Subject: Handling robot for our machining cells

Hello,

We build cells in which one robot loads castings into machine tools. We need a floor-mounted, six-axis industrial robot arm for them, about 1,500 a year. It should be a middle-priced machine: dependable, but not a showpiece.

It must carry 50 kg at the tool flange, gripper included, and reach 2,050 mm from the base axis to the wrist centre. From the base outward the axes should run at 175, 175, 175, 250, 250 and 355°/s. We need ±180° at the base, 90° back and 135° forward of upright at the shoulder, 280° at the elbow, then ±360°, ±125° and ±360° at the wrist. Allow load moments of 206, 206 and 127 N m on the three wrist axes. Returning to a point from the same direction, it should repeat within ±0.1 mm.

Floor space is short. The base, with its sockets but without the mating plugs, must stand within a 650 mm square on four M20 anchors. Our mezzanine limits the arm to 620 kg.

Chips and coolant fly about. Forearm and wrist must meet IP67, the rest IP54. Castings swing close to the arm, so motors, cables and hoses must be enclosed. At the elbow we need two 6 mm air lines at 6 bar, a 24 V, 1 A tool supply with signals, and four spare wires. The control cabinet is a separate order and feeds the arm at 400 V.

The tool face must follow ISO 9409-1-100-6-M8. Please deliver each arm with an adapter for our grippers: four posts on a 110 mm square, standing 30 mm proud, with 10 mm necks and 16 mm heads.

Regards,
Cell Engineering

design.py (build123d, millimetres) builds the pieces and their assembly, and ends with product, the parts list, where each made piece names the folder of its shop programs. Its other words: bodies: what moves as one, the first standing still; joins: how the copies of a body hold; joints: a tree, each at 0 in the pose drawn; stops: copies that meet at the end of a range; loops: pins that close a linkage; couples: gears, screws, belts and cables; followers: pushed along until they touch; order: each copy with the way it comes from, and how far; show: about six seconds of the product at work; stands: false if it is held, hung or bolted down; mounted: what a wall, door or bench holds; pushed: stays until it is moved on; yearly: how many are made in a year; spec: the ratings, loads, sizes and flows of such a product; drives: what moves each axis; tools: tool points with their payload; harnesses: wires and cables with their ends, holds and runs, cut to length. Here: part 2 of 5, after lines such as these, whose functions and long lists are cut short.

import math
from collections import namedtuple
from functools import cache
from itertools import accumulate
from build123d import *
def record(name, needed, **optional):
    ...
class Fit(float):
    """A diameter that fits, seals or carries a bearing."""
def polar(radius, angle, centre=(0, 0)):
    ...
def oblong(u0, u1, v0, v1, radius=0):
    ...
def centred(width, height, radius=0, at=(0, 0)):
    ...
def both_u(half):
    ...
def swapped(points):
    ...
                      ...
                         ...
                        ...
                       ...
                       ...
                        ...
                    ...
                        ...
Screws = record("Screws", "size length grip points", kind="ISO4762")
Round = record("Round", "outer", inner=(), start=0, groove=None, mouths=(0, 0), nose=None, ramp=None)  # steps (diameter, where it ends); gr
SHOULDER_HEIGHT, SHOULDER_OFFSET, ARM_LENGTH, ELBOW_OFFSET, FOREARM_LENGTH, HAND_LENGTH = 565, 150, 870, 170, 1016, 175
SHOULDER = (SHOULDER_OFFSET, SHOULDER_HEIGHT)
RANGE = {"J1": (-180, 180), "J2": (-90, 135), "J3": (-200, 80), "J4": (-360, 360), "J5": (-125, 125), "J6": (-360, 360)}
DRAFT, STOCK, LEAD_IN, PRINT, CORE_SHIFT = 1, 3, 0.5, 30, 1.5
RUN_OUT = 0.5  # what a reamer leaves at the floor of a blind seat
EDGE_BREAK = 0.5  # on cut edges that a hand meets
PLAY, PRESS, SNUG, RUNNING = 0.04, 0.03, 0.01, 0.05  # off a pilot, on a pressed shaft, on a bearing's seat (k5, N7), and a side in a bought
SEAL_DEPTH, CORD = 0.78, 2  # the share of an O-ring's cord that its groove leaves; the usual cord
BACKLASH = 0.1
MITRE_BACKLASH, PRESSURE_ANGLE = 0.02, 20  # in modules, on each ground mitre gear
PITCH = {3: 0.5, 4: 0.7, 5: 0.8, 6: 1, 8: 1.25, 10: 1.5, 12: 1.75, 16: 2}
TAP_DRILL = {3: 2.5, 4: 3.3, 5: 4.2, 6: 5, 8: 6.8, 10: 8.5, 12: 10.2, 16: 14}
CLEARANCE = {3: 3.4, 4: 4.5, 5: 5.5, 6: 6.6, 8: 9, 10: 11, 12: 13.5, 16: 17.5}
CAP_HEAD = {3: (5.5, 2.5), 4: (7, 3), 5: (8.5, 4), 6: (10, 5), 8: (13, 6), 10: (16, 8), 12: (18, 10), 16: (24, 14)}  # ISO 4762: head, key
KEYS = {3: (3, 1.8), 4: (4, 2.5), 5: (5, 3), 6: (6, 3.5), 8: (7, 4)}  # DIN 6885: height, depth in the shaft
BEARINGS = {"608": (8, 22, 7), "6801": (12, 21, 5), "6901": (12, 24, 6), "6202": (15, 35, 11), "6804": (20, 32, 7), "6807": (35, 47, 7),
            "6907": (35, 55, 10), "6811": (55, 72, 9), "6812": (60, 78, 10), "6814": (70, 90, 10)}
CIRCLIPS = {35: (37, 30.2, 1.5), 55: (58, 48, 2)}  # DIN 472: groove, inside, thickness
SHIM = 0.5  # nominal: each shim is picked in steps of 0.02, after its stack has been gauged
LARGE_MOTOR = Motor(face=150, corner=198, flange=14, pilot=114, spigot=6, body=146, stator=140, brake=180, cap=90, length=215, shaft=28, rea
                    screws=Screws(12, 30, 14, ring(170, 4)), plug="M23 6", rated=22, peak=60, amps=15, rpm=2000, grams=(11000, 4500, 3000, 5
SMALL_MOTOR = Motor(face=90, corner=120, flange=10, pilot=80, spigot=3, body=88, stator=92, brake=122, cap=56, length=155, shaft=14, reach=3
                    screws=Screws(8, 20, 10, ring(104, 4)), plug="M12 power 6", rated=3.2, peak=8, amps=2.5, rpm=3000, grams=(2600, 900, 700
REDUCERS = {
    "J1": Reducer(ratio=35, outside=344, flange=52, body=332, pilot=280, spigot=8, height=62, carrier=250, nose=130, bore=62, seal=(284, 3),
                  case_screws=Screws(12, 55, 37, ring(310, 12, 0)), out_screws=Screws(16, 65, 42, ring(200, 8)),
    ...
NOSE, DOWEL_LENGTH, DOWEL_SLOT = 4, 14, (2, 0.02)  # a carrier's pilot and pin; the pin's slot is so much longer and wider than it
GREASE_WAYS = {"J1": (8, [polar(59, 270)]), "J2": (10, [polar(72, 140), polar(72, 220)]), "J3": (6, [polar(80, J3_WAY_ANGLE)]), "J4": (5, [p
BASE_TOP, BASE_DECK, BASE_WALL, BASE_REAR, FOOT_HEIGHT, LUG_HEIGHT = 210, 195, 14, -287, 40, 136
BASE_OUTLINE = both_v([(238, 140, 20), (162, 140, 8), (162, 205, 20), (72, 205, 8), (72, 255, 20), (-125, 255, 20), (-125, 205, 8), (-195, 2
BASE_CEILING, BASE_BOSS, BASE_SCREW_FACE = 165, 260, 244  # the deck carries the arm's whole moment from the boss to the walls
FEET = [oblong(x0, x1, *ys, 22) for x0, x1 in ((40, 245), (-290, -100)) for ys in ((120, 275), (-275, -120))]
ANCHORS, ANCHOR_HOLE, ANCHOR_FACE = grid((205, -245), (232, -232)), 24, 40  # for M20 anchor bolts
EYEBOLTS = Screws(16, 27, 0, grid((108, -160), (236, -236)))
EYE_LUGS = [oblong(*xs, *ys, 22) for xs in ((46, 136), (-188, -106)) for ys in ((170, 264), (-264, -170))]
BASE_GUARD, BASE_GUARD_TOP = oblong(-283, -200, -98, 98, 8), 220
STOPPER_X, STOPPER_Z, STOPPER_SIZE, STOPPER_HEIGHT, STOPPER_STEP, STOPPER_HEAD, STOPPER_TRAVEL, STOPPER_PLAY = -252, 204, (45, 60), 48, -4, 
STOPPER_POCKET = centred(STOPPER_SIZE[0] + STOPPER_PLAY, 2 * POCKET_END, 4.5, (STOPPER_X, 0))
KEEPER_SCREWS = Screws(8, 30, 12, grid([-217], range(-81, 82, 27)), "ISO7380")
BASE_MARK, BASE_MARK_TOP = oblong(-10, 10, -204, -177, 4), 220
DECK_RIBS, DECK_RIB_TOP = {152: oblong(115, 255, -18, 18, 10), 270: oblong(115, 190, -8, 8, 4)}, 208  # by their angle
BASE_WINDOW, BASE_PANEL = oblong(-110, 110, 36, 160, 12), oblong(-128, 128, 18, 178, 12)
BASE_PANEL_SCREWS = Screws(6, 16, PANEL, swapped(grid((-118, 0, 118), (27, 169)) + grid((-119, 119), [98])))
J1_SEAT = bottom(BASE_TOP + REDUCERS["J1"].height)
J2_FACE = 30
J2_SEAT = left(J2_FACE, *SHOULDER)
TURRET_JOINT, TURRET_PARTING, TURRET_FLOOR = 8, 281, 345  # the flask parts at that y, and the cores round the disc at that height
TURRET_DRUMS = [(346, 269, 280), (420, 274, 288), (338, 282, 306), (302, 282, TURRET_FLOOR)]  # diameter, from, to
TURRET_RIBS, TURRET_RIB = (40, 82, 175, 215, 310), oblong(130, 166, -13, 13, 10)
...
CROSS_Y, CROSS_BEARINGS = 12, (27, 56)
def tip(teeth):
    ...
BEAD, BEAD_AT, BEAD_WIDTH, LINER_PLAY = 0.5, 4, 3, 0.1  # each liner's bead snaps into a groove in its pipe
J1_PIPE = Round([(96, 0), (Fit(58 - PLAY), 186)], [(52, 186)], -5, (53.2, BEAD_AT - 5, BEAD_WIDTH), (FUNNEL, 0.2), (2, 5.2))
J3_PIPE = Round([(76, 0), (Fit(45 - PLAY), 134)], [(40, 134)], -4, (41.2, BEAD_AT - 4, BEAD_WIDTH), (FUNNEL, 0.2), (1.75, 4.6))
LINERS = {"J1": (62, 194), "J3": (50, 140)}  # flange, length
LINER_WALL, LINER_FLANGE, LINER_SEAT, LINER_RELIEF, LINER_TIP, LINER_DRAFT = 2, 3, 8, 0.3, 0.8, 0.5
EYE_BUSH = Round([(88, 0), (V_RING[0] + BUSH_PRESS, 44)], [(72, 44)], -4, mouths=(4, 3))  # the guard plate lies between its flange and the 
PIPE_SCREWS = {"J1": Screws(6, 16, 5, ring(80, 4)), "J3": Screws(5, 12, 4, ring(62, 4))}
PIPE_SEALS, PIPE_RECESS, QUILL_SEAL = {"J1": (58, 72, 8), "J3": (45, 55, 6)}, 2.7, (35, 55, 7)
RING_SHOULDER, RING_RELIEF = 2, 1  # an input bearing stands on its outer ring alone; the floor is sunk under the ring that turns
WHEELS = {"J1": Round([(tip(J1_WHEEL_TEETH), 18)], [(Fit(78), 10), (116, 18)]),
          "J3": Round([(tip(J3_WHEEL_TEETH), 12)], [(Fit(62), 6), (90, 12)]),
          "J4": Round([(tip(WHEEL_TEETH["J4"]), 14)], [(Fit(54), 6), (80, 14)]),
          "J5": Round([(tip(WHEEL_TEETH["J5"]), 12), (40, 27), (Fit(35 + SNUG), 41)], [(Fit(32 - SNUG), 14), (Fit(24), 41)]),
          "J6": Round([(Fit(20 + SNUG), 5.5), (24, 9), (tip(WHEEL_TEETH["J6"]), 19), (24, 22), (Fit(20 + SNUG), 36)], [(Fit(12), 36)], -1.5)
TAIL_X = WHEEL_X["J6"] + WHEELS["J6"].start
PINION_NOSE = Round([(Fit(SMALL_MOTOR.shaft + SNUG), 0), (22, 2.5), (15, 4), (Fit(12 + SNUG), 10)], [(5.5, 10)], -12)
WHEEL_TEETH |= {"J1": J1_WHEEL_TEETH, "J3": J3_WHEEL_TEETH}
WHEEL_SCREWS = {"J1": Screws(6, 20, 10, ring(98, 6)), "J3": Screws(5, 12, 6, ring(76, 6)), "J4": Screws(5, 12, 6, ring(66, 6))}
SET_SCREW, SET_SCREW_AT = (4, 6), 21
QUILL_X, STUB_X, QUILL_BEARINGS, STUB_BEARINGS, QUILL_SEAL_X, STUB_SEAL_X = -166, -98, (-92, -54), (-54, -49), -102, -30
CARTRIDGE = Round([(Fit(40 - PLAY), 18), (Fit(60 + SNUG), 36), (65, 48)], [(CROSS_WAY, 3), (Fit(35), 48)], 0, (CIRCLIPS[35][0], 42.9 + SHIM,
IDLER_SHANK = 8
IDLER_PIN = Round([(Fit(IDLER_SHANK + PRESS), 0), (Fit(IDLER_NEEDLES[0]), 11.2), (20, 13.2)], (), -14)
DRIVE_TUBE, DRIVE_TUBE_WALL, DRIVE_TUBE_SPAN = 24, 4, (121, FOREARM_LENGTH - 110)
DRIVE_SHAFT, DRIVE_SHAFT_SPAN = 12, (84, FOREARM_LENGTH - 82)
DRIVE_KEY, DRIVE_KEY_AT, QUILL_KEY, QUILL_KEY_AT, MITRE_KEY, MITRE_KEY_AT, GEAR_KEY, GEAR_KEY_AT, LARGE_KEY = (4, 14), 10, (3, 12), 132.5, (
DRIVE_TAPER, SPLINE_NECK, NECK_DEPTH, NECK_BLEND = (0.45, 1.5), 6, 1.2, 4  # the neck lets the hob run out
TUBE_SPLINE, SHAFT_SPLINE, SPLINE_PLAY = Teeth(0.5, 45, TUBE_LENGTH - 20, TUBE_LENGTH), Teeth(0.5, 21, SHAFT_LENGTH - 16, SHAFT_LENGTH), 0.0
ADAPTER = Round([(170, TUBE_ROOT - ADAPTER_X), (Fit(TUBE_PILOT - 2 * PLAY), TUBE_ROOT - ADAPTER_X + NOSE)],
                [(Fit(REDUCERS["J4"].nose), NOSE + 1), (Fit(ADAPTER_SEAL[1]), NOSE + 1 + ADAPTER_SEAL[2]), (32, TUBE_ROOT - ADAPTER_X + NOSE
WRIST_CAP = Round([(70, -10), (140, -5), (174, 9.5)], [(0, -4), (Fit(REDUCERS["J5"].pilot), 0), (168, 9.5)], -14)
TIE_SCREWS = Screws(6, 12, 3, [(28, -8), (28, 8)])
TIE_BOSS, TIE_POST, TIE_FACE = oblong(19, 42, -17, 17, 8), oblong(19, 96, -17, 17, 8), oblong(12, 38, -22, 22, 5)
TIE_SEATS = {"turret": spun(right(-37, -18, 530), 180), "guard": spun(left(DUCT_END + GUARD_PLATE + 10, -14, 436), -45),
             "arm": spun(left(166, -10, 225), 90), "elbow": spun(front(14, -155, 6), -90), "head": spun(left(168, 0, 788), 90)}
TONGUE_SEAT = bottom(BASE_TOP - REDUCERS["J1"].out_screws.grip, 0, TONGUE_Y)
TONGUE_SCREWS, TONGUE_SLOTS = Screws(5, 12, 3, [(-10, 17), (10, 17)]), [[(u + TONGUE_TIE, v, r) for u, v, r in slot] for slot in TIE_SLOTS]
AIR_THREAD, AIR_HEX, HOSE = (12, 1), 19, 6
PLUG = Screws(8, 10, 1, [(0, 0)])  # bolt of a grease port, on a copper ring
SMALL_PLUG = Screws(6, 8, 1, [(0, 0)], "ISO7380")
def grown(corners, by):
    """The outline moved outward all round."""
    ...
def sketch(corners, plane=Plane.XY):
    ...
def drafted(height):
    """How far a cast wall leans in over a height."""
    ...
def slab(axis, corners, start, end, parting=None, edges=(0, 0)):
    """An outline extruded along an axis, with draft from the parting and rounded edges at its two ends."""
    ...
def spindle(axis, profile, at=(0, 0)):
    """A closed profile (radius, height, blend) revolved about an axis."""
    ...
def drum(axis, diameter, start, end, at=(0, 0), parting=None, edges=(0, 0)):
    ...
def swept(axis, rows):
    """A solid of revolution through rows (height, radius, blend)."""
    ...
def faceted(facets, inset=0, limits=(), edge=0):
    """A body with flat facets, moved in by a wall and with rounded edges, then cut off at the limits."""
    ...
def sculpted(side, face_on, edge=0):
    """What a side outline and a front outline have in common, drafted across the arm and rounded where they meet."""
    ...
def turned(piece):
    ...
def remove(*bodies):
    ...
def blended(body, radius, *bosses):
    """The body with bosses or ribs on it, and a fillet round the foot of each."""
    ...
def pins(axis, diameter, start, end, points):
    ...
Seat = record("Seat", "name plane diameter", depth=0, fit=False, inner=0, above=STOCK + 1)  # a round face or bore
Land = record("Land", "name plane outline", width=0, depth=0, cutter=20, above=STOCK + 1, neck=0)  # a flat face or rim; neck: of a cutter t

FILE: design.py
Holes = record("Holes", "name plane points diameter depth", thread=0, tapped=0, flat=False, reamed=False, above=0, pitch=0)  # pitch: of a fine thread
Groove = record("Groove", "name plane diameter depth width", cutter=20, outside=False, lines=(), approach=25)  # cut sideways with a disc
Slot = record("Slot", "name plane length width depth", fit=False)
Chamfer = record("Chamfer", "name plane", diameter=0, outlines=())  # breaks the outer edge of a cut face; its outlines may overlap
DRILL_POINT = 140


def tapped(name, plane, screws, through=0):
    pitch = PITCH[screws.size]
    thread = through + 2 * pitch if through else screws.length - screws.grip + 1.5 * pitch
    thread = math.ceil(2 * thread + 0.1) / 2
    return Holes(name, plane, screws.points, TAP_DRILL[screws.size], thread + math.ceil(3 * pitch + 0.1) / 2, screws.size, thread)


def passed(name, plane, screws, sunk=0):
    """Clearance holes from the plane that the heads bear on, spot-faced or counterbored from sunk above it."""
    holes = [Holes(name, plane, screws.points, CLEARANCE[screws.size], screws.grip + 1, above=sunk)]
    return holes + [Holes(f"{name} heads", plane, screws.points, CAP_HEAD[screws.size][0] + 1, 0, flat=True, above=sunk)] * bool(sunk)


def dowelled(plane, dowel, depth=DOWEL_LENGTH / 2 + 1):
    return Holes("dowel", plane, [dowel[1:]], dowel[0], depth, reamed=True)


def dowel_slot(plane, diameter, at):
    """The pilot centres a carrier. Its pin only keeps it from turning, so it lies in a slot that points at the axis."""
    centre, (longer, wider) = plane.from_local_coords(at), DOWEL_SLOT
    return Slot("dowel slot", Plane(centre, centre - plane.origin, plane.z_dir), diameter + longer, diameter + wider, DOWEL_LENGTH / 2 + 1, True)


def hole_profile(holes):
    r = holes.diameter / 2
    point = 0 if holes.flat else r / math.tan(math.radians(DRILL_POINT / 2))
    mouth = [(r, -holes.tapped), (holes.thread / 2, -holes.tapped), (holes.thread / 2, holes.above)] if holes.thread else [(r, holes.above)]
    step = [(r - RUN_OUT / 2, -holes.depth), (r - RUN_OUT / 2, RUN_OUT - holes.depth), (r, RUN_OUT - holes.depth)]
    return [(0, -holes.depth - point), *(step if holes.flat and holes.reamed else [(r, -holes.depth)]), *mouth, (0, holes.above)]


def chips(cut):
    """The solids that a machined feature takes away."""
    if isinstance(cut, Holes):
        return [spindle(cut.plane, hole_profile(cut), at) for at in cut.points]
    if isinstance(cut, Seat):
        r, inner = cut.diameter / 2, cut.inner / 2
        wall = [(r, -LEAD_IN), (r + LEAD_IN, 0), (inner, 0)] if cut.fit else [(r, cut.above), (inner, cut.above)]
        return [spindle(cut.plane, [(inner, -cut.depth), (r, -cut.depth), *wall])]
    if isinstance(cut, Slot):
        return [slab(cut.plane, centred(cut.length, cut.width, cut.width / 2), -cut.depth, 1)]
    if isinstance(cut, Chamfer):
        r, flank = cut.diameter / 2, ((EDGE_BREAK, -2 * EDGE_BREAK), (-2 * EDGE_BREAK, EDGE_BREAK))
        (_, low), (_, high) = flank
        if r:
            return [spindle(cut.plane, [*[(r + out, height) for out, height in flank], (r + 1, high), (r + 1, low)])]
        first, *others = [slab(cut.plane, grown(outline, 1), low, high) for outline in cut.outlines]
        kept = [Solid.make_loft([sketch(grown(outline, out), cut.plane.offset(height)).outer_wire() for out, height in flank], ruled=True) for outline in cut.outlines]
        return [first + others - kept]
    if isinstance(cut, Groove):
        r, low, high = cut.diameter / 2, -cut.depth - cut.width, -cut.depth
        if cut.lines:
            return [slab(spun(cut.plane, angle), centred(cut.cutter, cut.cutter + run, cut.cutter / 2, (r + cut.cutter / 2, 0)), low, high) for angle, run in cut.lines]
        return [spindle(cut.plane, oblong(*((r, r + cut.cutter) if cut.outside else (0, r)), low, high))]
    face = slab(cut.plane, cut.outline, -cut.depth, cut.above)
    return [face - slab(cut.plane, grown(cut.outline, -cut.width), -cut.depth - 1, cut.above + 1) if cut.width else face]


def machine(cuts):
    for cut in cuts:
        add(chips(cut), mode=Mode.SUBTRACT, clean=False)


def case_seat(joint, plane, through=0):
    """Face, pilot bore and threads for a reducer's case."""
    r = REDUCERS[joint]
    return [Seat(f"{joint} case face", plane, r.outside + 2), Seat(f"{joint} case pilot", plane, r.pilot, r.spigot + 1, True),
            tapped(f"{joint} case screws", plane, r.case_screws, through)]


def carrier_seat(joint, plane, face, sunk):
    """Face, pilot bore, dowel slot and screw holes for a reducer's carrier."""
    r = REDUCERS[joint]
    seat = flipped(plane.offset(r.height))
    faces = [Seat(f"{joint} carrier face", seat, face), Seat(f"{joint} carrier pilot", seat, r.nose, NOSE + 1, True)] * bool(face)
    return [*faces, dowel_slot(seat, r.dowel[0], (r.dowel[1], -r.dowel[2])), *passed(f"{joint} carrier screws", plane.offset(r.height + r.out_screws.grip), r.out_screws, sunk)]


def motor_pad(joint, milled=False, room=0):
    """The outline of a motor's pad, as cast or as milled, with so much room all round."""
    m, margin = MOTORS[joint], PAD_MARGINS[milled] + room
    flat, corner = m.face / 2 + margin, (m.corner / 2 + margin) * math.sqrt(2)
    return both_u([(corner - flat, -flat, 5), (flat, flat - corner, 5), (flat, corner - flat, 5), (corner - flat, flat, 5)])


def motor_seat(joint):
    """The threads are blind: grease lies behind the wall."""
    m, plane = MOTORS[joint], MOTOR_SEATS[joint]
    cutter, neck = {"J2": (16, 0), "J3": (22, 8)}.get(joint, (8, 0))
    return [Land(f"{joint} motor face", plane, motor_pad(joint, True), cutter=cutter, neck=neck), Seat(f"{joint} motor pilot", plane, m.pilot, m.spigot + 1, True),
            tapped(f"{joint} motor screws", plane, m.screws)]


def cover_seat(name, plane, outline, screws, width=COVER_LIP, through=0):
    return [Land(f"{name} face", plane, grown(outline, 2), width + 6), tapped(f"{name} screws", plane, screws, through)]


def tie_seat(place):
    return [Land("tie bar face", TIE_SEATS[place], TIE_FACE, cutter=8), tapped("tie bar screws", TIE_SEATS[place], TIE_SCREWS)]


def grease_ports(plane, wall, points=((0, 0),), plug=PLUG):
    return [Holes("plug faces", plane, points, 2 * plug.size, 0, flat=True, above=STOCK), tapped("ports", plane, plug._replace(points=points), wall)]


def pipe_seal_seats(joint, plane, size, wall):
    """Seat of the input sleeve's bearing, the relief under its inner ring, the seat of the pipe's seal, and the shoulder that backs the seal.

    The bearing comes pressed on its sleeve. The tooth load stands still on the outer ring, which slides into an H7 seat.
    """
    (_, bearing, width), (_, seal, lip) = BEARINGS[size], PIPE_SEALS[joint]
    return [Seat("bearing seat", plane, bearing, width, True), Seat("inner ring relief", plane.offset(-width), bearing - 2 * RING_SHOULDER, RING_RELIEF, above=0),
            Seat("seal seat", plane.offset(-width - RING_RELIEF), seal, lip, True, above=0),
            Seat("seal shoulder", plane.offset(-width - RING_RELIEF - lip), SEAL_SHOULDERS[joint], wall - width - lip, above=0)]


def blind_seat(name, plane, diameter, depth):
    """A reamed seat deep in a casting; a larger drill's point gives the lead-in."""
    return [Holes(f"{name} seat", plane, [(0, 0)], diameter, depth + RUN_OUT, flat=True, reamed=True), Holes(f"{name} lead-in", plane, [(0, 0)], 25, 0.3, above=2 * STOCK)]


def pipe_recess(joint, plane):
    return Seat("O-ring recess", plane, PIPE_SEALS[joint][0] + 2 * CORD * SEAL_DEPTH, PIPE_RECESS, True)


def circlip_groove(plane, bore, depth):
    groove, _, thickness = CIRCLIPS[bore]
    return Groove("circlip groove", plane, groove, depth - thickness, thickness + 0.1, bore - 10)


# ================================================================ teeth and keyways
def half_gap(module, count, backlash, r):
    """Half the angle between two involute flanks at a radius, in radians."""
    angle = math.radians(PRESSURE_ANGLE)
    base = module * count / 2 * math.cos(angle)
    roll = math.acos(base / max(r, base))
    return (math.pi / 2 + backlash) / count + math.tan(roll) - roll - math.tan(angle) + angle


def tooth_gap(module, count, backlash):
    """The gap between two involute teeth, about the x axis."""
    root, beyond = module * (count / 2 - 1.25), module * (count / 2 + 1.15)
    upper = [Vector(polar(r, math.degrees(half_gap(module, count, backlash, r)))) for r in (root + (beyond - root) * k / 6 for k in range(7))]
    lower = [Vector(p.X, -p.Y) for p in upper]
    peak = Vector(beyond + module, 0)
    return Face(Wire([Edge.make_spline(lower), Edge.make_line(lower[-1], peak), Edge.make_line(peak, upper[-1]),
                      Edge.make_spline(upper[::-1]), Edge.make_three_point_arc(upper[0], (root, 0), lower[0])]))


def broach_outline(spline):
    """The section of the broach for an inside spline, one of its teeth centred on the x axis."""
    module, count = spline.module, spline.count
    flank = [(r, 180 / count - math.degrees(half_gap(module, count, 0, r))) for r in (module * (count / 2 + height) for height in (-1.1, -0.4, 0.4, 1.15))]
    tooth = [(r, -angle) for r, angle in flank] + flank[::-1]
    return [polar(r, angle + k * 360 / count) for k in range(count) for r, angle in tooth]


def hob(teeth, backlash=BACKLASH):
    """Spur teeth, one of them centred on the x axis."""
    gap = Solid.extrude(tooth_gap(teeth.module, teeth.count, backlash / teeth.module).moved(Pos(0, 0, teeth.start)), (0, 0, teeth.end - teeth.start))
    with PolarLocations(0, teeth.count, 180 / teeth.count):
        add(gap, mode=Mode.SUBTRACT, clean=False)


def keyway_reach(bore, width):
    height, depth = KEYS[width]
    return bore / 2 + height - depth + 0.3


def keyway(bore, width, start, end):
    return slab("z", oblong(0, keyway_reach(bore, width), -width / 2, width / 2), start, end)


def beside(diameter, height):
    """The plane that touches a shaft on its key's side."""
    return Plane((diameter / 2, 0, height), (0, 0, 1), (1, 0, 0))


def key_seat(diameter, height, key):
    return Slot("key seat", beside(diameter, height), key[1], key[0], KEYS[key[0]][1])


def key_in(plane, width, length):
    height, depth = KEYS[width]
    return slab(plane, centred(length, width, width / 2), -depth, height - depth)


# ================================================================ castings: the body as moulded, the cored rooms, the machined features
def casting(body, rooms, cuts):
    with BuildPart() as part:
        add(body)
        for room in rooms:
            remove(room)
        machine(cuts)
    return part.part


@cache
def base_body():
    with BuildPart() as body:
        add(slab("z", BASE_OUTLINE, -STOCK, BASE_DECK, -STOCK, (0, 10)))
        add([slab("z", foot, -STOCK, FOOT_HEIGHT + 2, -STOCK, (0, 5)) for foot in FEET])
        add([slab("z", lug, FOOT_HEIGHT - 10, LUG_HEIGHT + 2, 0, (0, 5)) for lug in EYE_LUGS])
        add(drum("z", BASE_BOSS, BASE_CEILING, BASE_TOP + STOCK, parting=0))
        add(slab("z", BASE_GUARD, BASE_CEILING, BASE_GUARD_TOP + STOCK, 0, (0, 2)))
        remove(slab("z", grown(STOPPER_POCKET, -STOCK), STOPPER_Z + STOCK, BASE_GUARD_TOP + 2 * STOCK, BASE_GUARD_TOP + 2 * STOCK, (1.5, 0)))
        add(slab("z", BASE_MARK, BASE_CEILING, BASE_MARK_TOP, 0, (0, 2)))
        add([slab(spun(top(0), angle), rib, BASE_CEILING, DECK_RIB_TOP, 0, (0, 3)) for angle, rib in DECK_RIBS.items()])
        add(slab("x", BASE_PANEL, BASE_REAR - STOCK, BASE_REAR + 12))
    return body.part


@cache
def base_rooms():
    with BuildPart() as room:
        add(slab("z", grown(BASE_OUTLINE, -BASE_WALL), -PRINT, BASE_CEILING, -PRINT))
        add(drum("z", J1_PIPE.inner[0][0], 0, BASE_TOP + PRINT))
        add(slab("x", BASE_WINDOW, BASE_REAR - PRINT, BASE_REAR + 2 * PRINT))
    return [room.part]


def base_cuts():
    under = bottom(BASE_TOP - REDUCERS["J1"].out_screws.grip)
    *seat, holes = carrier_seat("J1", J1_SEAT, BASE_BOSS + 4, 0)
    (bore, drain), (size, pitch) = GREASE_WAYS["J1"], AIR_THREAD
    return [Seat("screw face", under, BASE_SCREW_FACE), holes._replace(depth=holes.depth + STOCK), tapped("pipe screws", under, PIPE_SCREWS["J1"]), pipe_recess("J1", under),
            tapped("tongue screws", TONGUE_SEAT, TONGUE_SCREWS), Holes("drain", under, drain, bore, REDUCERS["J1"].out_screws.grip),
            Holes("drain thread", under, drain, size - pitch, 17, size, 14, pitch=pitch),
            Land("sole", bottom(0), swapped(oblong(-300, 255, -285, 285, 32)), cutter=63), Holes("anchor holes", bottom(0), swapped(ANCHORS), ANCHOR_HOLE, FOOT_HEIGHT + STOCK),
            Chamfer("sole, edge", bottom(0), outlines=[swapped(outline) for outline in (BASE_OUTLINE, *FEET)]),
            *seat, Seat("pipe bore", top(BASE_TOP - NOSE - 1), PIPE_SEALS["J1"][0], 38, True),
            Holes("anchor faces", top(FOOT_HEIGHT), ANCHORS, ANCHOR_FACE, 0, flat=True, above=STOCK),
            Holes("eyebolt faces", top(LUG_HEIGHT), EYEBOLTS.points, ANCHOR_FACE, 0, flat=True, above=STOCK), tapped("eyebolts", top(LUG_HEIGHT), EYEBOLTS),
            Land("keeper face", top(BASE_GUARD_TOP), grown(BASE_GUARD, 3)), Land("stopper pocket", top(BASE_GUARD_TOP), STOPPER_POCKET, depth=BASE_GUARD_TOP - STOPPER_Z, cutter=8),
            Chamfer("keeper face, edge", top(BASE_GUARD_TOP), outlines=[grown(BASE_GUARD, -drafted(BASE_GUARD_TOP - BASE_CEILING))]),
            tapped("keeper screws", top(BASE_GUARD_TOP), KEEPER_SCREWS), *cover_seat("connector plate", rear(BASE_REAR), swapped(BASE_PANEL), BASE_PANEL_SCREWS)]


def make_base():
    return casting(base_body(), base_rooms(), base_cuts())


def buffer_seats():
    """Where the two buffers stand, so that the arm's lug meets them just beyond the range."""
    (back, ahead), seats = RANGE["J2"], []
    for angle, face, hit, way in zip((back - OVERRUN, ahead + OVERRUN), ARM_LUG_FACES, ARM_LUG_HITS, (1, -1)):
        seat = Plane((face - way * BUFFER_HEIGHT, BUFFER_Y, hit), (0, 1, 0), (way, 0, 0))
        seats.append(Plane(Pos(SHOULDER_OFFSET, 0, SHOULDER_HEIGHT) * Rot(0, angle, 0) * seat.location))
    return seats


def shoulder_ring():
    return drum(J2_SEAT, SHOULDER_RING, SHOULDER_BACK - J2_FACE, STOCK, parting=TURRET_JOINT - J2_FACE, edges=(4, 0))


@cache
def turret_body():
    back_stop, front_stop = buffer_seats()
    with BuildPart() as body:
        add([drum("z", *size, parting=TURRET_PARTING, edges=(0, 3)) for size in TURRET_DRUMS])
        add([slab(spun(top(0), angle), TURRET_RIB, TURRET_PARTING, TURRET_FLOOR - 8, 0, (0, 4)) for angle in TURRET_RIBS])
        add(slab("z", centred(*DOG_LUG, 21, (DOG_AT, 0)), J1_SEAT.origin.Z - 2, DOG_LUG_TOP, TURRET_PARTING, (0, 3)))
        add(slab(Plane(Rot(0, 0, GUSSET_ANGLE) * right(0).location), TURRET_GUSSET, -GUSSET_WIDTH / 2, GUSSET_WIDTH / 2))
        add(drum("z", J1_PINION_ROOM[0] + 2 * TURRET_WALL, TURRET_PARTING, J1_CEILING, J1_MOTOR_AT, TURRET_PARTING))
        add(faceted(BAY_FACETS, 0, [BAY_RIM.offset(-BAY_LIP_DEPTH / 2)], 6))
        add(slab(BAY_RIM, BAY_OUTLINE, -BAY_LIP_DEPTH, STOCK))
        add(slab("y", SHOULDER_WEB, SHOULDER_BACK + 5, J2_FACE - STOCK, TURRET_JOINT))
        add(shoulder_ring())
        add([drum(right(SHOULDER_BOSS_FACE, *SHOULDER), SHOULDER_BOSS, -10, STOCK, at, -10) for at in SHOULDER_TAPS.points])
        add([slab(right(0, *SHOULDER), centred(*SHOULDER_RIB, (x, z - 22)), -5, -SHOULDER_BOSS_FACE - 1, -5, (0, 3)) for x, z in SHOULDER_TAPS.points])
        add(slab(right(J2_FACE, *SHOULDER), SHOULDER_MARK, 2, 24, J2_FACE - TURRET_JOINT))
        add(slab("y", CHIMNEY, 0, CHIMNEY_SIDE, 0, (0, 6)))
        add(slab("y", grown(DUCT, DUCT_DRAFT), 10, DUCT_END + STOCK, 10))
        add(slab("z", DUCT_LID, DUCT_TOP - 14, DUCT_TOP + STOCK, 0))
        add(slab("y", oblong(*STOP_POST, DUCT_TOP - 12, back_stop.origin.Z - 14, 10), 15, STOP_POST_SIDE, 0, (0, 8)))
        add(below(slab(back_stop, BACK_STOP_LUG, -30, 2 * STOCK), Plane(back_stop.offset(STOCK).location * Rot(0, DRAFT, 0))))
        add(slab(front_stop, FRONT_STOP_LUG, -50, STOCK))
    return body.part


@cache
def turret_rooms():
    with BuildPart() as bay:
        add(faceted(BAY_FACETS, TURRET_WALL, [BAY_RIM.offset(-BAY_LIP_DEPTH), bottom(TURRET_FLOOR)]))
        add(slab(BAY_RIM, grown(BAY_OUTLINE, -BAY_LIP), -BAY_LIP_DEPTH - 1, PRINT))
        add(slab("y", grown(CHIMNEY, -12), -20, CHIMNEY_SIDE - 12) & slab("z", centred(400, 400), TURRET_FLOOR, SHOULDER_HEIGHT))
        add(below(slab(MOTOR_SEATS["J1"], motor_pad("J1", True, CORE_SHIFT), -2, 330), BAY_RIM.offset(2 * STOCK)))
        add(slab(MOTOR_SEATS["J2"], motor_pad("J2", True, CORE_SHIFT), -2, PRINT))
        add(slab("y", DUCT_ROOM, 20, DUCT_END + PRINT))
        add(slab("z", DUCT_WINDOW, DUCT_TOP - 30, DUCT_TOP + PRINT))
        remove(shoulder_ring(), drum("z", J1_SEAL_BOSS, J1_CEILING, J1_SEAL_BOSS_TOP, edges=(0, 3)))
        remove(slab(MOTOR_SEATS["J1"], motor_pad("J1"), -21, STOCK), slab(MOTOR_SEATS["J2"], motor_pad("J2"), -30, STOCK), slab(TIE_SEATS["turret"], TIE_BOSS, -75, STOCK))
    with BuildPart() as gears:
        add(drum(J1_SEAT, REDUCERS["J1"].pilot - 2 * STOCK, -6, PRINT))
        add(drum("z", J1_CHAMBER, J1_SEAT.origin.Z, J1_CEILING, edges=(0, 5)))
        add(drum("z", J1_PINION_ROOM[0] - 2 * STOCK, J1_PINION_ROOM[1] + STOCK, J1_MOTOR_FACE + 7, J1_MOTOR_AT, edges=(4, 0)))
        add(drum("z", SEAL_SHOULDERS["J1"] - 2 * STOCK, J1_CEILING - 1, TURRET_FLOOR + 10))
    with BuildPart() as shoulder:
        add(drum(J2_SEAT, REDUCERS["J2"].pilot - 2 * STOCK, -8, PRINT))
        add(drum(J2_SEAT, MOTOR_WAYS["J2"], -60, 0))
        add(slab(J2_SEAT, SHOULDER_POCKET, SHOULDER_POCKET_FLOOR - J2_FACE, 0))
    return [bay.part, gears.part, shoulder.part]


def sleeve_seats(plane, tight=0):
    return Holes("sleeve seats", plane, DOG_SCREW.points, DOG_SLEEVE[1] - tight, DOG_SLEEVE[2] / 2 + 1, flat=True, reamed=True)


def turret_cuts():
    dog, pilot_floor = flipped(top(J1_SEAT.origin.Z, DOG_AT)), MOTOR_SEATS["J1"].offset(-LARGE_MOTOR.spigot - 1)
    return [*case_seat("J1", J1_SEAT), *pipe_seal_seats("J1", bottom(J1_CEILING), "6814", J1_SEAL_BOSS_TOP - J1_CEILING),
            Land("stop dog face", dog, grown(centred(*DOG_LUG, 21), 2)), tapped("stop dog screws", dog, DOG_SCREW), sleeve_seats(dog),
            tapped("range stop threads", flipped(top(TURRET_DRUMS[1][1])), DISC_HOLES, DISC_HOLES.length),
            *motor_seat("J1"), Seat("pinion room", pilot_floor, J1_PINION_ROOM[0], pilot_floor.origin.Z - J1_PINION_ROOM[1], above=0),
            *cover_seat("duct lid", top(DUCT_TOP), DUCT_LID, DUCT_LID_SCREWS), *grease_ports(top(TURRET_FLOOR - 1), TURRET_FLOOR - J1_CEILING, TURRET_PLUGS),
            Seat("shoulder face", J2_SEAT, SHOULDER_RING + 2), *case_seat("J2", J2_SEAT, J2_FACE - SHOULDER_BACK)[1:],
            *cover_seat("cable guard", left(DUCT_END), swapped(grown(DUCT, 2)), DUCT_END_SCREWS, 22),
            *motor_seat("J2"), *tie_seat("turret"), *grease_ports(SHOULDER_PORT, SHOULDER_POCKET_FLOOR - SHOULDER_PORT.origin.Y),
            *[Seat("boss face", right(SHOULDER_BOSS_FACE, SHOULDER_OFFSET + x, SHOULDER_HEIGHT + z), SHOULDER_BOSS + 2) for x, z in SHOULDER_TAPS.points],
            tapped("boss threads", right(SHOULDER_BOSS_FACE, *SHOULDER), SHOULDER_TAPS), *cover_seat("motor cover", BAY_RIM, BAY_OUTLINE, BAY_SCREWS, BAY_LIP),
            *[cut for end, seat in zip(("back", "front"), buffer_seats()) for cut in (Seat(f"{end} buffer face", seat, BUFFER + 11), tapped("buffer stud", seat, BUFFER_STUD))]]


def make_turret():
    return casting(turret_body(), turret_rooms(), turret_cuts())


ARM_HUB = left(J2_FACE)
ARM_HEAD = left(J3_FACE, 0, ARM_LENGTH)
HUB_FACE = J2_FACE + REDUCERS["J2"].height
HUB_FLOOR = HUB_FACE + REDUCERS["J2"].out_screws.grip
HEAD_SEAT = J3_FACE + REDUCERS["J3"].height

@cache
def lower_arm_body():
    with BuildPart() as body:
        add(sculpted(HUB_SIDE, HUB_FRONT, 6))
        remove(drum("y", HUB_DISH, HUB_FLOOR + 2, HUB_BOSS_END, parting=HUB_BOSS_END, edges=(12, 0)))
        add(sculpted(BEAM_SIDE, BEAM_FRONT, ARM_EDGE))
        add(drum("y", HUB_BOSS, HUB_FLOOR - 10, HUB_BOSS_END, parting=0, edges=(0, 3)))
        add(slab("y", ARM_LUG, ARM_LUG_SIDE, ARM_PARTING, ARM_PARTING, (4, 0)))
        loft([sketch(swapped(outline), left(y)) for outline, y in zip((grown(ARM_LUG, -2), ARM_LUG_FOOT, grown(ARM_LUG_FOOT, 1)), (*ARM_LUG_FLARE, ARM_PARTING))], ruled=True)
        add(slab("y", ARM_STEP, ARM_LUG_SIDE - 2, ARM_PARTING, ARM_PARTING))
        add(drum(ARM_BOSS_FACE, ARM_BOSS, -25, STOCK, parting=-25))
        add([drum(left(0, *at), J3_POST + 1, J3_POST_END, HEAD_SEAT + 10, parting=ARM_PARTING, edges=(1.5, 0)) for at in J3_POSTS])
        remove(drum("y", HUB_RECESS, 0, HUB_FACE + 2, parting=0, edges=(0, 4)))
        add(drum("y", REDUCERS["J2"].carrier, HUB_FACE - STOCK, HUB_FACE + 5, parting=ARM_PARTING))
        add(drum(left(0, 0, ARM_LENGTH), HEAD_PAD, HEAD_SEAT - STOCK, HEAD_SEAT + 10, parting=ARM_PARTING))
        add(slab("y", HEAD_COVER, HEAD_FACE - 16, HEAD_FACE + STOCK, ARM_PARTING))
        add(slab("y", HATCH, HATCH_FACE - 10, HATCH_FACE + STOCK, ARM_PARTING))
    return body.part


@cache
def lower_arm_rooms():
    with BuildPart() as room:
        add(sculpted(HUB_ROOM_SIDE, HUB_ROOM_FRONT))
        remove(drum("y", HUB_RECESS + 2 * ARM_WALL, 0, HUB_BOSS_END))
        add(sculpted(grown(BEAM_SIDE, -ARM_WALL), BEAM_ROOM))
        add(drum("y", CABLE_EYE - 2 * STOCK, HUB_FLOOR + 1, HUB_BOSS_END + PRINT))
        add(drum(left(0, 0, ARM_LENGTH), J3_PIPE.inner[0][0], HEAD_SEAT - PRINT, HEAD_FACE))
        add(slab("y", HEAD_WINDOW, HEAD_FACE - PRINT, HEAD_FACE + PRINT))
        add(slab("y", grown(HATCH, -COVER_LIP), HATCH_FACE - PRINT, HATCH_FACE + PRINT))
        remove(*[slab(TIE_SEATS[place], TIE_BOSS, -70, STOCK) for place in ("arm", "head")])
        remove(slab(HEAD_RIB_PLANE, HEAD_RIB, HEAD_SEAT, HEAD_FACE, 0), slab("y", J3_POST_BACKING[0], HEAD_SEAT, J3_POST_BACKING[1], edges=(0, 6)))
    return [room.part]


def lower_arm_cuts():
    """The cuts on the joints' side, and those on the outer side of the head, the hub and the beam."""
    *hub_seat, hub_holes, hub_heads = carrier_seat("J2", ARM_HUB, REDUCERS["J2"].carrier + 4, STOCK)
    *head_seat, head_holes = carrier_seat("J3", ARM_HEAD, HEAD_PAD + 4, 0)
    bore, run = GREASE_WAYS["J3"][0], (HEAD_FACE - HEAD_SEAT) / 2 + 2
    joints = [*hub_seat, *head_seat, Seat("pipe bore", right(HEAD_SEAT + NOSE + 1, 0, ARM_LENGTH), PIPE_SEALS["J3"][0], 19, True),
              *[Groove("buffer groove", right(J3_POST_END, *at), J3_BUFFER[0], J3_COLLAR + k * J3_BUFFER[2] / 3, J3_BUFFER[2] / 3, 27, True, approach=3.5) for at in J3_POSTS for k in range(3)],
              Seat("boss face", ARM_BOSS_FACE, ARM_BOSS + 2), tapped("boss thread", ARM_BOSS_FACE, ARM_BOSS_SCREW), Holes("grease way", right(HEAD_SEAT, *HEAD_PORT), [(0, 0)], bore, run),
              *[holes._replace(plane=seat[0].plane, points=[(u, -v) for u, v in holes.points], depth=holes.depth + STOCK, above=0) for seat, holes in ((hub_seat, hub_holes), (head_seat, head_holes))]]
    head = [Seat("head floor", head_holes.plane, HEAD_SCREW_FACE), tapped("pipe screws", head_holes.plane, PIPE_SCREWS["J3"]), pipe_recess("J3", head_holes.plane)]
    beam = [*cover_seat("head cover", left(HEAD_FACE), swapped(HEAD_COVER), HEAD_SCREWS), *cover_seat("hatch", left(HATCH_FACE), swapped(HATCH), HATCH_SCREWS), *tie_seat("arm"), *tie_seat("head"),
            Land("port face", HEAD_RIB_PLANE.offset(HEAD_FACE), oblong(52, 92, -70, 76, 12)), tapped("grease port", left(HEAD_FACE, *HEAD_PORT), PLUG), Holes("grease way", left(HEAD_FACE, *HEAD_PORT), [(0, 0)], bore, run)]
    boss, sunk = left(HUB_BOSS_END), HUB_BOSS_END - DUCT_END + V_RING[2]
    eye = [Seat("cable eye", boss, CABLE_EYE, sunk + CABLE_EYE_DEPTH), Seat("V-ring room", boss, V_RING_ROOM, sunk)]
    return joints, head, [hub_heads, *grease_ports(left(HUB_FLOOR), HUB_FLOOR - HUB_FACE, GREASE_WAYS["J2"][1])], beam + eye


def make_lower_arm():
    return casting(lower_arm_body(), lower_arm_rooms(), sum(lower_arm_cuts(), []))


def below(body, plane):
    return body.split(plane, Keep.BOTTOM)


@cache
def elbow_body():
    with BuildPart() as body:
        add(slab("y", grown(ELBOW_TUB, 4), ELBOW_SIDE - STOCK, ELBOW_LEFT, ELBOW_PARTING, (0, 6)))
        add(slab("y", ELBOW_NOSE, ELBOW_SIDE + 6, ELBOW_LEFT + 1, ELBOW_PARTING, (3, 3)))
        add(slab("x", ELBOW_PANEL, ELBOW_FRONT - 14, ELBOW_FRONT + STOCK))
        add(drum("y", REDUCERS["J3"].outside + 1, J3_RING_BACK, J3_FACE + STOCK, parting=0, edges=(6, 0)))
        add(slab("x", HOOD_BODY, HOOD_RIM.origin.X + 8, HOOD_FRONT + 1, edges=(0, 6)) & slab("y", oblong(-200, HOOD_FRONT, 0, 320), -200, 120, ELBOW_PARTING))
        add(slab("x", GEARBOX, *GEARBOX_SPAN, 0, (0, 5)))
        add([swept(SIDE_PORT, SIDE_BOSS), slab("y", SIDE_RIB, GEARBOX[4][0] - 5, GEARBOX[4][0] + 3, 0, (0, 3))])
        add(drum(J4_SEAT, GEARBOX_BOSS, -GEARBOX_BOSS_LENGTH, STOCK, parting=-J4_FACE, edges=(6, 0)))
        add(slab("x", GEARBOX_PAD, GEARBOX_SPAN[1] - 5, GEARBOX_SPAN[1] + 10 + STOCK, 0))
        add(slab("y", grown(ELBOW_LUG, 1), ELBOW_LEFT - 20, ELBOW_LUG_SIDE, ELBOW_PARTING, (0, 3)))
        remove(drum("y", J3_RELIEF + 2, J3_FACE + STOCK, ELBOW_LUG_SIDE + 1, parting=2 * ELBOW_LUG_SIDE))
        split(bisect_by=HOOD_RIM.offset(STOCK), keep=Keep.BOTTOM)
    return body.part


@cache
def elbow_rooms():
    under_rim = HOOD_RIM.offset(-ELBOW_LIP + 1)
    bosses = pins(HOOD_RIM, 20, -24, 0, HOOD_SCREWS.points), pins(J3_SEAT, 24, J3_RING_BACK - J3_FACE, 0, REDUCERS["J3"].case_screws.points)  # keep the threads out of the grease
    with BuildPart() as motors:
        add(below(slab("y", grown(ELBOW_TUB, -ELBOW_WALL + 2), ELBOW_SIDE + ELBOW_LIP + 1, J3_MOTOR_FACE + 2), under_rim))
        add(slab("y", grown(ELBOW_TUB, -ELBOW_LIP), ELBOW_SIDE - PRINT, ELBOW_SIDE + PRINT))
        add([slab("y", NOSE_ROOM, ELBOW_SIDE + ELBOW_LIP + 1, J3_MOTOR_FACE + 2), slab("y", SILL_ROOM, GEARBOX_ROOM[0][0], J3_MOTOR_FACE + 2)])
        add(slab("x", ELBOW_WINDOW, ELBOW_FRONT - PRINT, ELBOW_FRONT + PRINT))
        add(below(slab("x", HOOD_ROOM, -200, WRIST_MOTOR_FACE + 2), HOOD_RIM.offset(PRINT)))
        add(below(slab("x", HOOD_WAY, -100, WRIST_MOTOR_FACE - 6), under_rim))
        add(slab("x", HOOD_FLOOR, -20, WRIST_MOTOR_FACE - 6))
        remove(*[slab(MOTOR_SEATS[j], motor_pad(j), -5, STOCK) for j in ("J3", "J4", "J5", "J6")])
        remove(slab(TIE_SEATS["elbow"], TIE_POST, -18, STOCK), drum(right(J3_MOTOR_FACE), J3_SEAL_BOSS, -5, STOCK) - slab(MOTOR_SEATS["J3"], motor_pad("J3", True, CORE_SHIFT), -1, PRINT))
        remove(drum("y", J3_RELIEF + 2 * ELBOW_WALL, J3_RING_BACK, ELBOW_LUG_SIDE, edges=(12, 0)))
    with BuildPart() as j3_gears:
        add(slab("y", grown(ELBOW_TUB, -ELBOW_WALL - 2), *J3_CHAMBER, edges=(3, 3)))
        add([slab("y", outline, *J3_CHAMBER) for outline in (NOSE_ROOM, SILL_ROOM)])
        for row in bosses:
            remove(*row)
        add(drum("y", REDUCERS["J3"].pilot - 2 * STOCK, J3_CHAMBER[1] - 1, J3_FACE + PRINT))
        add(drum("y", SEAL_SHOULDERS["J3"] - 2 * STOCK, 0, J3_CHAMBER[1] - 5))
        add(drum(left(0, *J3_MOTOR_AT), MOTOR_WAYS["J3"], 0, J3_CHAMBER[1] + 1))
    with BuildPart() as wrist_gears:
        add(slab("x", GEARBOX_ROOM, *GEARBOX_ROOM_SPAN))
        for row in bosses:
            remove(*row)
        remove(drum(front(TAIL_FACE, 0, ELBOW_OFFSET), TAIL_BOSS, -10, STOCK, edges=(0, 2)))
        add(drum(J4_SEAT, J4_WHEEL_WAY, -60, PRINT))
        add([drum("x", MOTOR_WAYS[j], WRIST_MOTOR_FACE - 10, GEARBOX_ROOM_SPAN[0] + 5, at) for j, at in WRIST_MOTOR_AT.items()])
    return [motors.part, j3_gears.part, wrist_gears.part]


# Drain and inlet of the J3 gear room, then vent, inlet and drain of the wrist gearbox, with the wall at each
ELBOW_PORTS = [(front(ELBOW_FRONT - 3, 42, -26), 15), (left(ELBOW_LEFT - 2, -148, 40), 16), (top(GEARBOX[5][1] - 2, 118, 58), 12), (SIDE_PORT, 19),
               (right(GEARBOX[0][0] + 2, 118, GEARBOX_ROOM[0][1] + 5), 14)]


def elbow_cuts():
    pad, tail, nose = front(GEARBOX_SPAN[1] + 10), front(TAIL_FACE, 0, ELBOW_OFFSET), rear(NOSE_WALL, *WRIST_MOTOR_AT["J4"])
    return [*cover_seat("side cover", right(ELBOW_SIDE), ELBOW_TUB, ELBOW_SIDE_SCREWS), *motor_seat("J3"),
            *tie_seat("elbow"), *case_seat("J3", J3_SEAT), *pipe_seal_seats("J3", left(J3_CHAMBER[0]), "6811", J3_CHAMBER[0] - J3_MOTOR_FACE + STOCK),
            Holes("tail boss face", tail, [(0, 0)], TAIL_BOSS + 2, 0, flat=True, above=STOCK), Seat("tail bearing seat", tail, BEARINGS["6804"][1], TAIL_FACE - TAIL_X + SHIM, True),
            Seat("J4 face", J4_SEAT, GEARBOX_BOSS + 2), Chamfer("J4 face, edge", J4_SEAT, GEARBOX_BOSS - 2 * drafted(GEARBOX_BOSS_LENGTH)),
            *case_seat("J4", J4_SEAT)[1:], *cover_seat("panel", front(ELBOW_FRONT), ELBOW_PANEL, ELBOW_PANEL_SCREWS),
            Land("equipment pad", pad, grown(GEARBOX_PAD, 0.5), cutter=16), tapped("equipment threads", pad, GEARBOX_TAPS),
            *[cut for j in WRIST_MOTOR_AT for cut in motor_seat(j)], Seat("pinion face", nose, NOSE_FACE, above=NOSE_WALL - GEARBOX_ROOM_SPAN[1] + CORE_SHIFT),
            *blind_seat("nose bearing", nose, BEARINGS["6901"][1], BEARINGS["6901"][2] + 2), Holes("nose relief", nose, [(0, 0)], *NOSE_RELIEF),
            Land("hood face", HOOD_RIM, oblong(-115, 235, -20, 375, 32), cutter=63), tapped("hood screws", HOOD_RIM, HOOD_SCREWS),
            *[cut for port in ELBOW_PORTS for cut in grease_ports(*port)]]


def make_elbow():
    return casting(elbow_body(), elbow_rooms(), elbow_cuts())


@cache
def forearm_body():
    with BuildPart() as body:
        add(blended(swept(spun(front(0), 45), TUBE_PROFILE), 4, *[slab("z", pad, TUBE_PAD_FOOT, TUBE_PAD_TOP + STOCK, 0) for pad in TUBE_PAD_OUTLINES]))
        for angle in range(0, 360, 90):
            loft([sketch(grown(TUBE_RIB, spread), Plane(Rot(angle, 0, 0)).offset(height)) for spread, height in TUBE_RIB_FOOT], ruled=True)
        add([slab(Plane(Rot(angle, 0, 0)), TUBE_RIB, 30, TUBE_RIB_TOP, 0, (0, 4)) for angle in range(0, 360, 90)])
    return body.part


def forearm_rooms():
    return [swept("x", TUBE_ROOM)]


def forearm_cuts():
    root, end, pads = rear(TUBE_ROOT), front(TUBE_END), top(TUBE_PAD_TOP)
    return [Seat("root face", root, ADAPTER.outer[0][0] + 4), Seat("root pilot", root, TUBE_PILOT, NOSE + CORD * SEAL_DEPTH, True), *passed("root screws", root, TUBE_SCREWS),
            Groove("root screw face", root, 130, TUBE_SCREWS.grip, 6, 63, True), Chamfer("root face, edge", root, ADAPTER.outer[0][0]),
            Seat("collar face", end, COLLAR + 4), Seat("collar pilot", end, COLLAR_PILOT, NOSE + CORD * SEAL_DEPTH, True), *passed("collar screws", end, COLLAR_SCREWS),
            Groove("collar screw faces", end, 93, COLLAR_SCREWS.grip, 6, 63, True, [(45 + 90 * k, 20) for k in range(4)]), Chamfer("collar face, edge", end, COLLAR),
            *[Land("equipment pad", pads, grown(pad, 2)) for pad in TUBE_PAD_OUTLINES], tapped("equipment threads", pads, TUBE_PAD_TAPS),
            *[Chamfer("equipment pad, edge", pads, outlines=[grown(pad, -drafted(TUBE_PAD_TOP - TUBE_PAD_FOOT))]) for pad in TUBE_PAD_OUTLINES]]


def make_forearm():
    return casting(forearm_body(), forearm_rooms(), forearm_cuts())


@cache
def wrist_body_body():
    with BuildPart() as body:
        add(swept("x", [(COLLAR_X - NOSE - 2, COLLAR / 2, 1), (COLLAR_X + COLLAR_THICKNESS - 1, COLLAR / 2, 3), (COLLAR_X + COLLAR_THICKNESS, NECK_HEIGHT / 2 - 2, 0)]))
        add(slab("z", oblong(COLLAR_X, 15, -NECK_WIDTH / 2, NECK_WIDTH / 2, NECK_EDGE + 2), -NECK_HEIGHT / 2, NECK_HEIGHT / 2, 0, (NECK_EDGE, NECK_EDGE)))
        add(slab("z", NECK_PAD, -NECK_PAD_HEIGHT / 2, NECK_PAD_HEIGHT / 2, 0, (4, 4)))
        add(swept(spun(left(0), 90), BARREL_PROFILE))
    return body.part


@cache
def wrist_body_rooms():
    with BuildPart() as room:
        add(drum("x", QUILL_WAY - 2 * STOCK, COLLAR_X - PRINT, 0))
        add(drum("y", BARREL_ROOM - 4, BARREL_PROFILE[0][0] - PRINT, BARREL_ROOM_END - 2))
        add(drum("y", 2 * (PILOT_X - 1.5), BARREL_PROFILE[0][0], CARTRIDGE_Y - 0.5))
        add(drum("y", CARTRIDGE.outer[0][0] - 2 * STOCK, 0, BARREL_END + PRINT))
    return [room.part]


def wrist_body_cuts():
    collar, mouth, end = rear(COLLAR_X), rear(COLLAR_X - NOSE), left(BARREL_END)
    bore, face = BEARINGS["6907"][1], J5_FACE + REDUCERS["J5"].height
    return [Seat("spigot end", mouth, COLLAR + 4), Seat("collar face", collar, COLLAR + 4, inner=COLLAR_PILOT - 2 * PLAY, above=NOSE),
            Seat("bearing bore", mouth, bore, QUILL_SHOULDER - COLLAR_X + NOSE, True), Seat("mitre way", rear(QUILL_SHOULDER), QUILL_WAY, 30, above=0),
            circlip_groove(mouth, bore, QUILL_BEARINGS[0] - SHIM - COLLAR_X + NOSE), tapped("collar screws", collar, COLLAR_SCREWS, COLLAR_THICKNESS - 1),
            *blind_seat("pilot bearing", rear(PILOT_X - 1), BEARINGS["608"][1], BEARINGS["608"][2] + SHIM + 1),
            *carrier_seat("J5", J5_SEAT, 2 * BARREL_PROFILE[0][1] + 4, STOCK), Seat("gear room", right(face + NOSE + 1), BARREL_ROOM, BARREL_ROOM_END - face - NOSE - 1, above=0),
            Seat("cartridge face", end, NECK_WIDTH), Seat("cartridge bore", end, CARTRIDGE.outer[0][0] + PLAY, BARREL_END - CARTRIDGE_Y + 1, True), tapped("cartridge screws", end, CARTRIDGE_SCREWS),
            *grease_ports(BARREL_PORT, 17), *grease_ports(COLLAR_PORT, 8, plug=SMALL_PLUG), Holes("test way", COLLAR_PORT, [(0, 0)], 4, (COLLAR - bore) / 2)]


def make_wrist_body():
    return casting(wrist_body_body(), wrist_body_rooms(), wrist_body_cuts())


@cache
def tilt_housing_body():
    with BuildPart() as body:
        add(slab("y", CHEEK, CHEEK_SPAN[0] + 1, CHEEK_SPAN[1], 0, (2, 3)))
        add(drum("y", WRIST_CAP.outer[-1][0] - 3, CHEEK_SPAN[0] - STOCK, CHEEK_SPAN[0] + 6))
        add(slab("x", HAND_PLATE, *HAND_PLATE_SPAN, edges=(6, 0)))
        add(below(slab("x", HAND_LOBE, HAND_LOBE_FACE, HAND_PLATE_SPAN[1] - 1, edges=(3, 0)), HAND_LOBE_SLOPE))
        add(drum("x", REDUCERS["J6"].outside + 1, HAND_PLATE_SPAN[1] - 5, J6_FACE + STOCK))
        add(slab("y", CASE_BODY, CASE_SPAN[0], CASE_LIP + 2, CASE_SPAN[1], (5, 0)))
        add(drum("y", SEAL_BOSS, SIDE_SEAL_Y - 1, CASE_SPAN[0] + 2))
        add(slab("y", CASE_OUTLINE, CASE_LIP, CASE_SPAN[1] + STOCK, CASE_SPAN[1] + STOCK))
        add(slab("y", oblong(CROSS_X - CROSS_BOSS / 2, HAND_PLATE_SPAN[1] - 1, -CROSS_BOSS / 2, CROSS_BOSS / 2, 18), CROSS_BOSS_END, CASE_SPAN[0] + 8, edges=(4, 0)))
    return body.part


def tilt_housing_rooms():
    return [drum("y", REDUCERS["J5"].body - 2 * STOCK, CHEEK_SPAN[0] - PRINT, CHEEK_SPAN[1] + 1),
            drum("y", SIDE_SEAL[1] - 4, SIDE_SEAL_Y - 2, CASE_SPAN[1] + PRINT), drum(left(0, CROSS_X), CROSS_WAY - 6, -15, CASE_SPAN[1] + PRINT),
            drum("x", MITRE_WAY - 14, CROSS_X, J6_FACE + PRINT)]


def tilt_housing_cuts():
    rim, cheek, depth = left(CASE_SPAN[1]), right(CHEEK_SPAN[0]), CASE_SPAN[1] - CASE_FLOOR
    cross, (_, bore, width), side = left(CASE_FLOOR, CROSS_X), BEARINGS["6202"], BEARINGS["6812"][1]
    shoulder = SIDE_BEARING_Y - SIDE_FLOAT
    *j6_seat, j6_threads = case_seat("J6", J6_SEAT)
    return [Land("cover face", rim, swapped(grown(CASE_OUTLINE, 2)), cutter=63),
            *[Seat("gear pocket", left(CASE_SPAN[1], *at), tip(teeth) + 3, depth, above=0) for at, teeth in (((CROSS_X, 0), CROSS_TEETH), (IDLER_AT, IDLER_TEETH))],
            Seat("side bearing seat", rim, side, CASE_SPAN[1] - shoulder, True), Seat("seal seat", left(shoulder), SIDE_SEAL[1], shoulder - SIDE_SEAL_Y + 2, True),
            Seat("cross shaft bore", cross, bore, CASE_FLOOR - CROSS_BEARINGS[0], True), Seat("mitre room", left(CROSS_BEARINGS[0], CROSS_X), CROSS_WAY, CROSS_BEARINGS[0] + 19, above=0),
            circlip_groove(cross, bore, CASE_FLOOR - CROSS_BEARINGS[1] - width - SHIM), Holes("idler pin", left(CASE_FLOOR, *IDLER_AT), [(0, 0)], IDLER_SHANK, 2 - IDLER_PIN.start, reamed=True),
            tapped("cover screws", rim, CASE_SCREWS._replace(points=swapped(CASE_SCREWS.points))),
            Seat("J5 case face", cheek, WRIST_CAP.outer[-1][0] + 2), Seat("J5 case bore", cheek, REDUCERS["J5"].body, CHEEK_SPAN[1] - CHEEK_SPAN[0] + 1, True),
            tapped("J5 case screws", cheek, REDUCERS["J5"].case_screws),
            *j6_seat, j6_threads._replace(depth=HAND_PLATE_DRILL, flat=True),
            Seat("mitre way", J6_SEAT.offset(-REDUCERS["J6"].spigot - 1), MITRE_WAY, J6_FACE - CROSS_X - 4, above=0),
            *[cut for port in J6_PORTS for cut in grease_ports(*port, plug=SMALL_PLUG)]]


def make_tilt_housing():
    return casting(tilt_housing_body(), tilt_housing_rooms(), tilt_housing_cuts())


Hood = record("Hood", "rim flange screws facets")  # a faceted hood on a flat flange, built with its joint face on z = 0
MOTOR_COVER, ELBOW_HOOD = Hood(BAY_RIM, BAY_OUTLINE, BAY_SCREWS, MOTOR_COVER_FACETS), Hood(HOOD_RIM, HOOD_FLANGE, HOOD_SCREWS, HOOD_FACETS)


def hood_facets(hood):
    planes = [Plane(hood.rim.location.inverse() * Plane(point, z_dir=way).location) for point, way in hood.facets]
    return [(plane.origin, plane.z_dir) for plane in planes]


def hood_body(hood):
    with BuildPart() as body:
        add(slab("z", hood.flange, -COVER_STOCK, hood.screws.grip + SPOT_FACE_DEPTH, -COVER_STOCK))
        add(faceted(hood_facets(hood), 0, [bottom(1)], 4))
    return body.part


def hood_rooms(hood):
    return [faceted(hood_facets(hood), COVER_WALL, [bottom(-STOCK)], 2)]


def hood_cuts(hood):
    return [Land("joint face", bottom(0), swapped(grown(hood.flange, 2)), cutter=63), *passed("screw holes", bottom(0), hood.screws._replace(points=swapped(hood.screws.points))),
            Holes("spot faces", top(hood.screws.grip), hood.screws.points, SPOT_FACE, 0, flat=True, above=STOCK)]


def make_motor_cover():
    return casting(hood_body(MOTOR_COVER), hood_rooms(MOTOR_COVER), hood_cuts(MOTOR_COVER))


def make_elbow_hood():
    return casting(hood_body(ELBOW_HOOD), hood_rooms(ELBOW_HOOD), hood_cuts(ELBOW_HOOD))


def cable_cover_body():
    return slab("y", GUARD_OUTLINE, -COVER_STOCK, GUARD_DEPTH, -COVER_STOCK, (0, GUARD_EDGE))


def cable_cover_rooms():
    with BuildPart() as room:
        add(slab("y", grown(GUARD_OUTLINE, -COVER_WALL), -3, GUARD_DEPTH - COVER_WALL, -3, (0, GUARD_EDGE - COVER_WALL)))
        remove(*[drum(left(0, *at), GUARD_BOSS, -4, GUARD_DEPTH, parting=GUARD_DEPTH) for at in GUARD_SCREWS.points])
    return [room.part]


def cable_cover_cuts():
    return [Land("joint face", right(0), grown(GUARD_OUTLINE, 2), cutter=63),
            *passed("screw holes", left(GUARD_SCREWS.grip), GUARD_SCREWS._replace(points=swapped(GUARD_SCREWS.points)), GUARD_DEPTH - GUARD_SCREWS.grip + 1)]

def make_cable_cover():
    return casting(cable_cover_body(), cable_cover_rooms(), cable_cover_cuts())


# ================================================================ gears, shafts and other turned pieces
def finished(piece, cuts=(), teeth=None, key=None, spline=None):
    with BuildPart() as part:
        add(turned(piece))
        if key:
            remove(keyway(*key, piece.start, piece.outer[-1][1]))
        if spline:
            remove(slab("z", broach_outline(spline), spline.start, spline.end))
        machine(cuts)
        if teeth:
            hob(teeth)
    return part.part


def pinion_blank(joint):
    m, teeth = MOTORS[joint], PINION_TEETH[joint]
    return Round([(math.floor(teeth.module * (teeth.count - 2.5)) - 2 if m != SMALL_MOTOR else 26, teeth.start), (tip(teeth), teeth.end)], [(Fit(m.shaft), teeth.end)], m.spigot + 1)


def pinion_key(joint):
    return MOTORS[joint].shaft, MOTORS[joint].key


def make_pinion(joint):
    return finished(pinion_blank(joint), (), PINION_TEETH[joint], pinion_key(joint))


def draw_washer_blank(joint):
    """The washer spans the pinion's bore; its spigot centres it, and makes it thick enough for the screw's preload."""
    m = MOTORS[joint]
    outside, flange, spigot = m.washer
    return Round([(m.shaft - WASHER_PLAY, 0), (outside, flange)], [(CLEARANCE[m.draw], flange)], -spigot)


def make_draw_washer(joint):
    return finished(draw_washer_blank(joint))


WHEEL_KEYS = {"J5": (DRIVE_TUBE, DRIVE_KEY[0]), "J6": (DRIVE_SHAFT, DRIVE_KEY[0])}


def wheel_cuts(joint):
    if joint in WHEEL_SCREWS:
        return passed("screw holes", top(WHEEL_SCREWS[joint].grip), WHEEL_SCREWS[joint])
    hub = WHEELS["J5"].outer[1][0]
    return [tapped("set screw", left(hub / 2, 0, SET_SCREW_AT), Screws(*SET_SCREW, 0, [(0, 0)]), (hub - DRIVE_TUBE) / 2)] * (joint == "J5")


def make_wheel(joint):
    return finished(WHEELS[joint], wheel_cuts(joint), WHEEL_TEETH[joint], WHEEL_KEYS.get(joint))


PIPES = {"J1": J1_PIPE, "J3": J3_PIPE}


def pipe_cuts(joint):
    return passed("screw holes", bottom(PIPES[joint].start), PIPE_SCREWS[joint])


def make_pipe(joint):
    return finished(PIPES[joint], pipe_cuts(joint))


def liner_radii(joint):
    """Outside of the liner at its seat, behind the seat and at its tip."""
    seat = (PIPES[joint].inner[0][0] - LINER_PLAY) / 2
    return seat, seat - LINER_RELIEF, seat - LINER_RELIEF - (LINERS[joint][1] + 2 * LINER_FLANGE) * math.tan(math.radians(LINER_DRAFT))


def make_liner(joint):
    (flange, length), (seat, root, end) = LINERS[joint], liner_radii(joint)
    bead = [(seat, BEAD_AT + LINER_PLAY), (seat + BEAD, BEAD_AT + LINER_PLAY), (seat + BEAD, BEAD_AT + 1), (seat, BEAD_AT + BEAD_WIDTH)]
    return spindle("z", [(flange / 2, -LINER_FLANGE), (flange / 2, 0), (seat, 0, LINER_WALL / 2), *bead, (seat, LINER_SEAT), (root, LINER_SEAT + 1),
                         (end, length, LINER_TIP), (end - LINER_WALL, length, LINER_TIP), (root - LINER_WALL, -LINER_FLANGE, LINER_FLANGE)])


def make_eye_bush():
    return finished(EYE_BUSH)


def make_pinion_nose():
    return finished(PINION_NOSE)


def drive_key_seat(diameter):
    return key_seat(diameter, DRIVE_KEY_AT, DRIVE_KEY)._replace(width=DRIVE_KEY[0] - PRESS)


def drive_profile(diameter, spline):
    """The ground outside and the spline's crest, each tapered at its end to lead it in."""
    r, crest, (drop, run) = (diameter - PLAY) / 2, tip(spline) / 2, DRIVE_TAPER
    return [(r - drop, 0), (r, run), (r, spline.start - SPLINE_NECK), (crest, spline.start), (crest, spline.end - 2 * LEAD_IN), (crest - 0.2, spline.end)]


def spline_neck(spline):
    """Radius, from and to."""
    return tip(spline) / 2 - NECK_DEPTH, spline.start - SPLINE_NECK, spline.start


def drive_line(diameter, spline, bore=0):
    neck, start, end = spline_neck(spline)
    with BuildPart() as part:
        add(spindle("z", [(bore / 2, 0), *drive_profile(diameter, spline), (bore / 2, spline.end)]))
        remove(spindle("z", oblong(neck, neck + diameter, start - NECK_BLEND, end + NECK_BLEND, NECK_BLEND)))
        machine([drive_key_seat(diameter)])
        hob(spline, SPLINE_PLAY)
    return part.part


def make_drive_tube():
    return drive_line(DRIVE_TUBE, TUBE_SPLINE, DRIVE_TUBE - 2 * DRIVE_TUBE_WALL)


def make_drive_shaft():
    return drive_line(DRIVE_SHAFT, SHAFT_SPLINE)
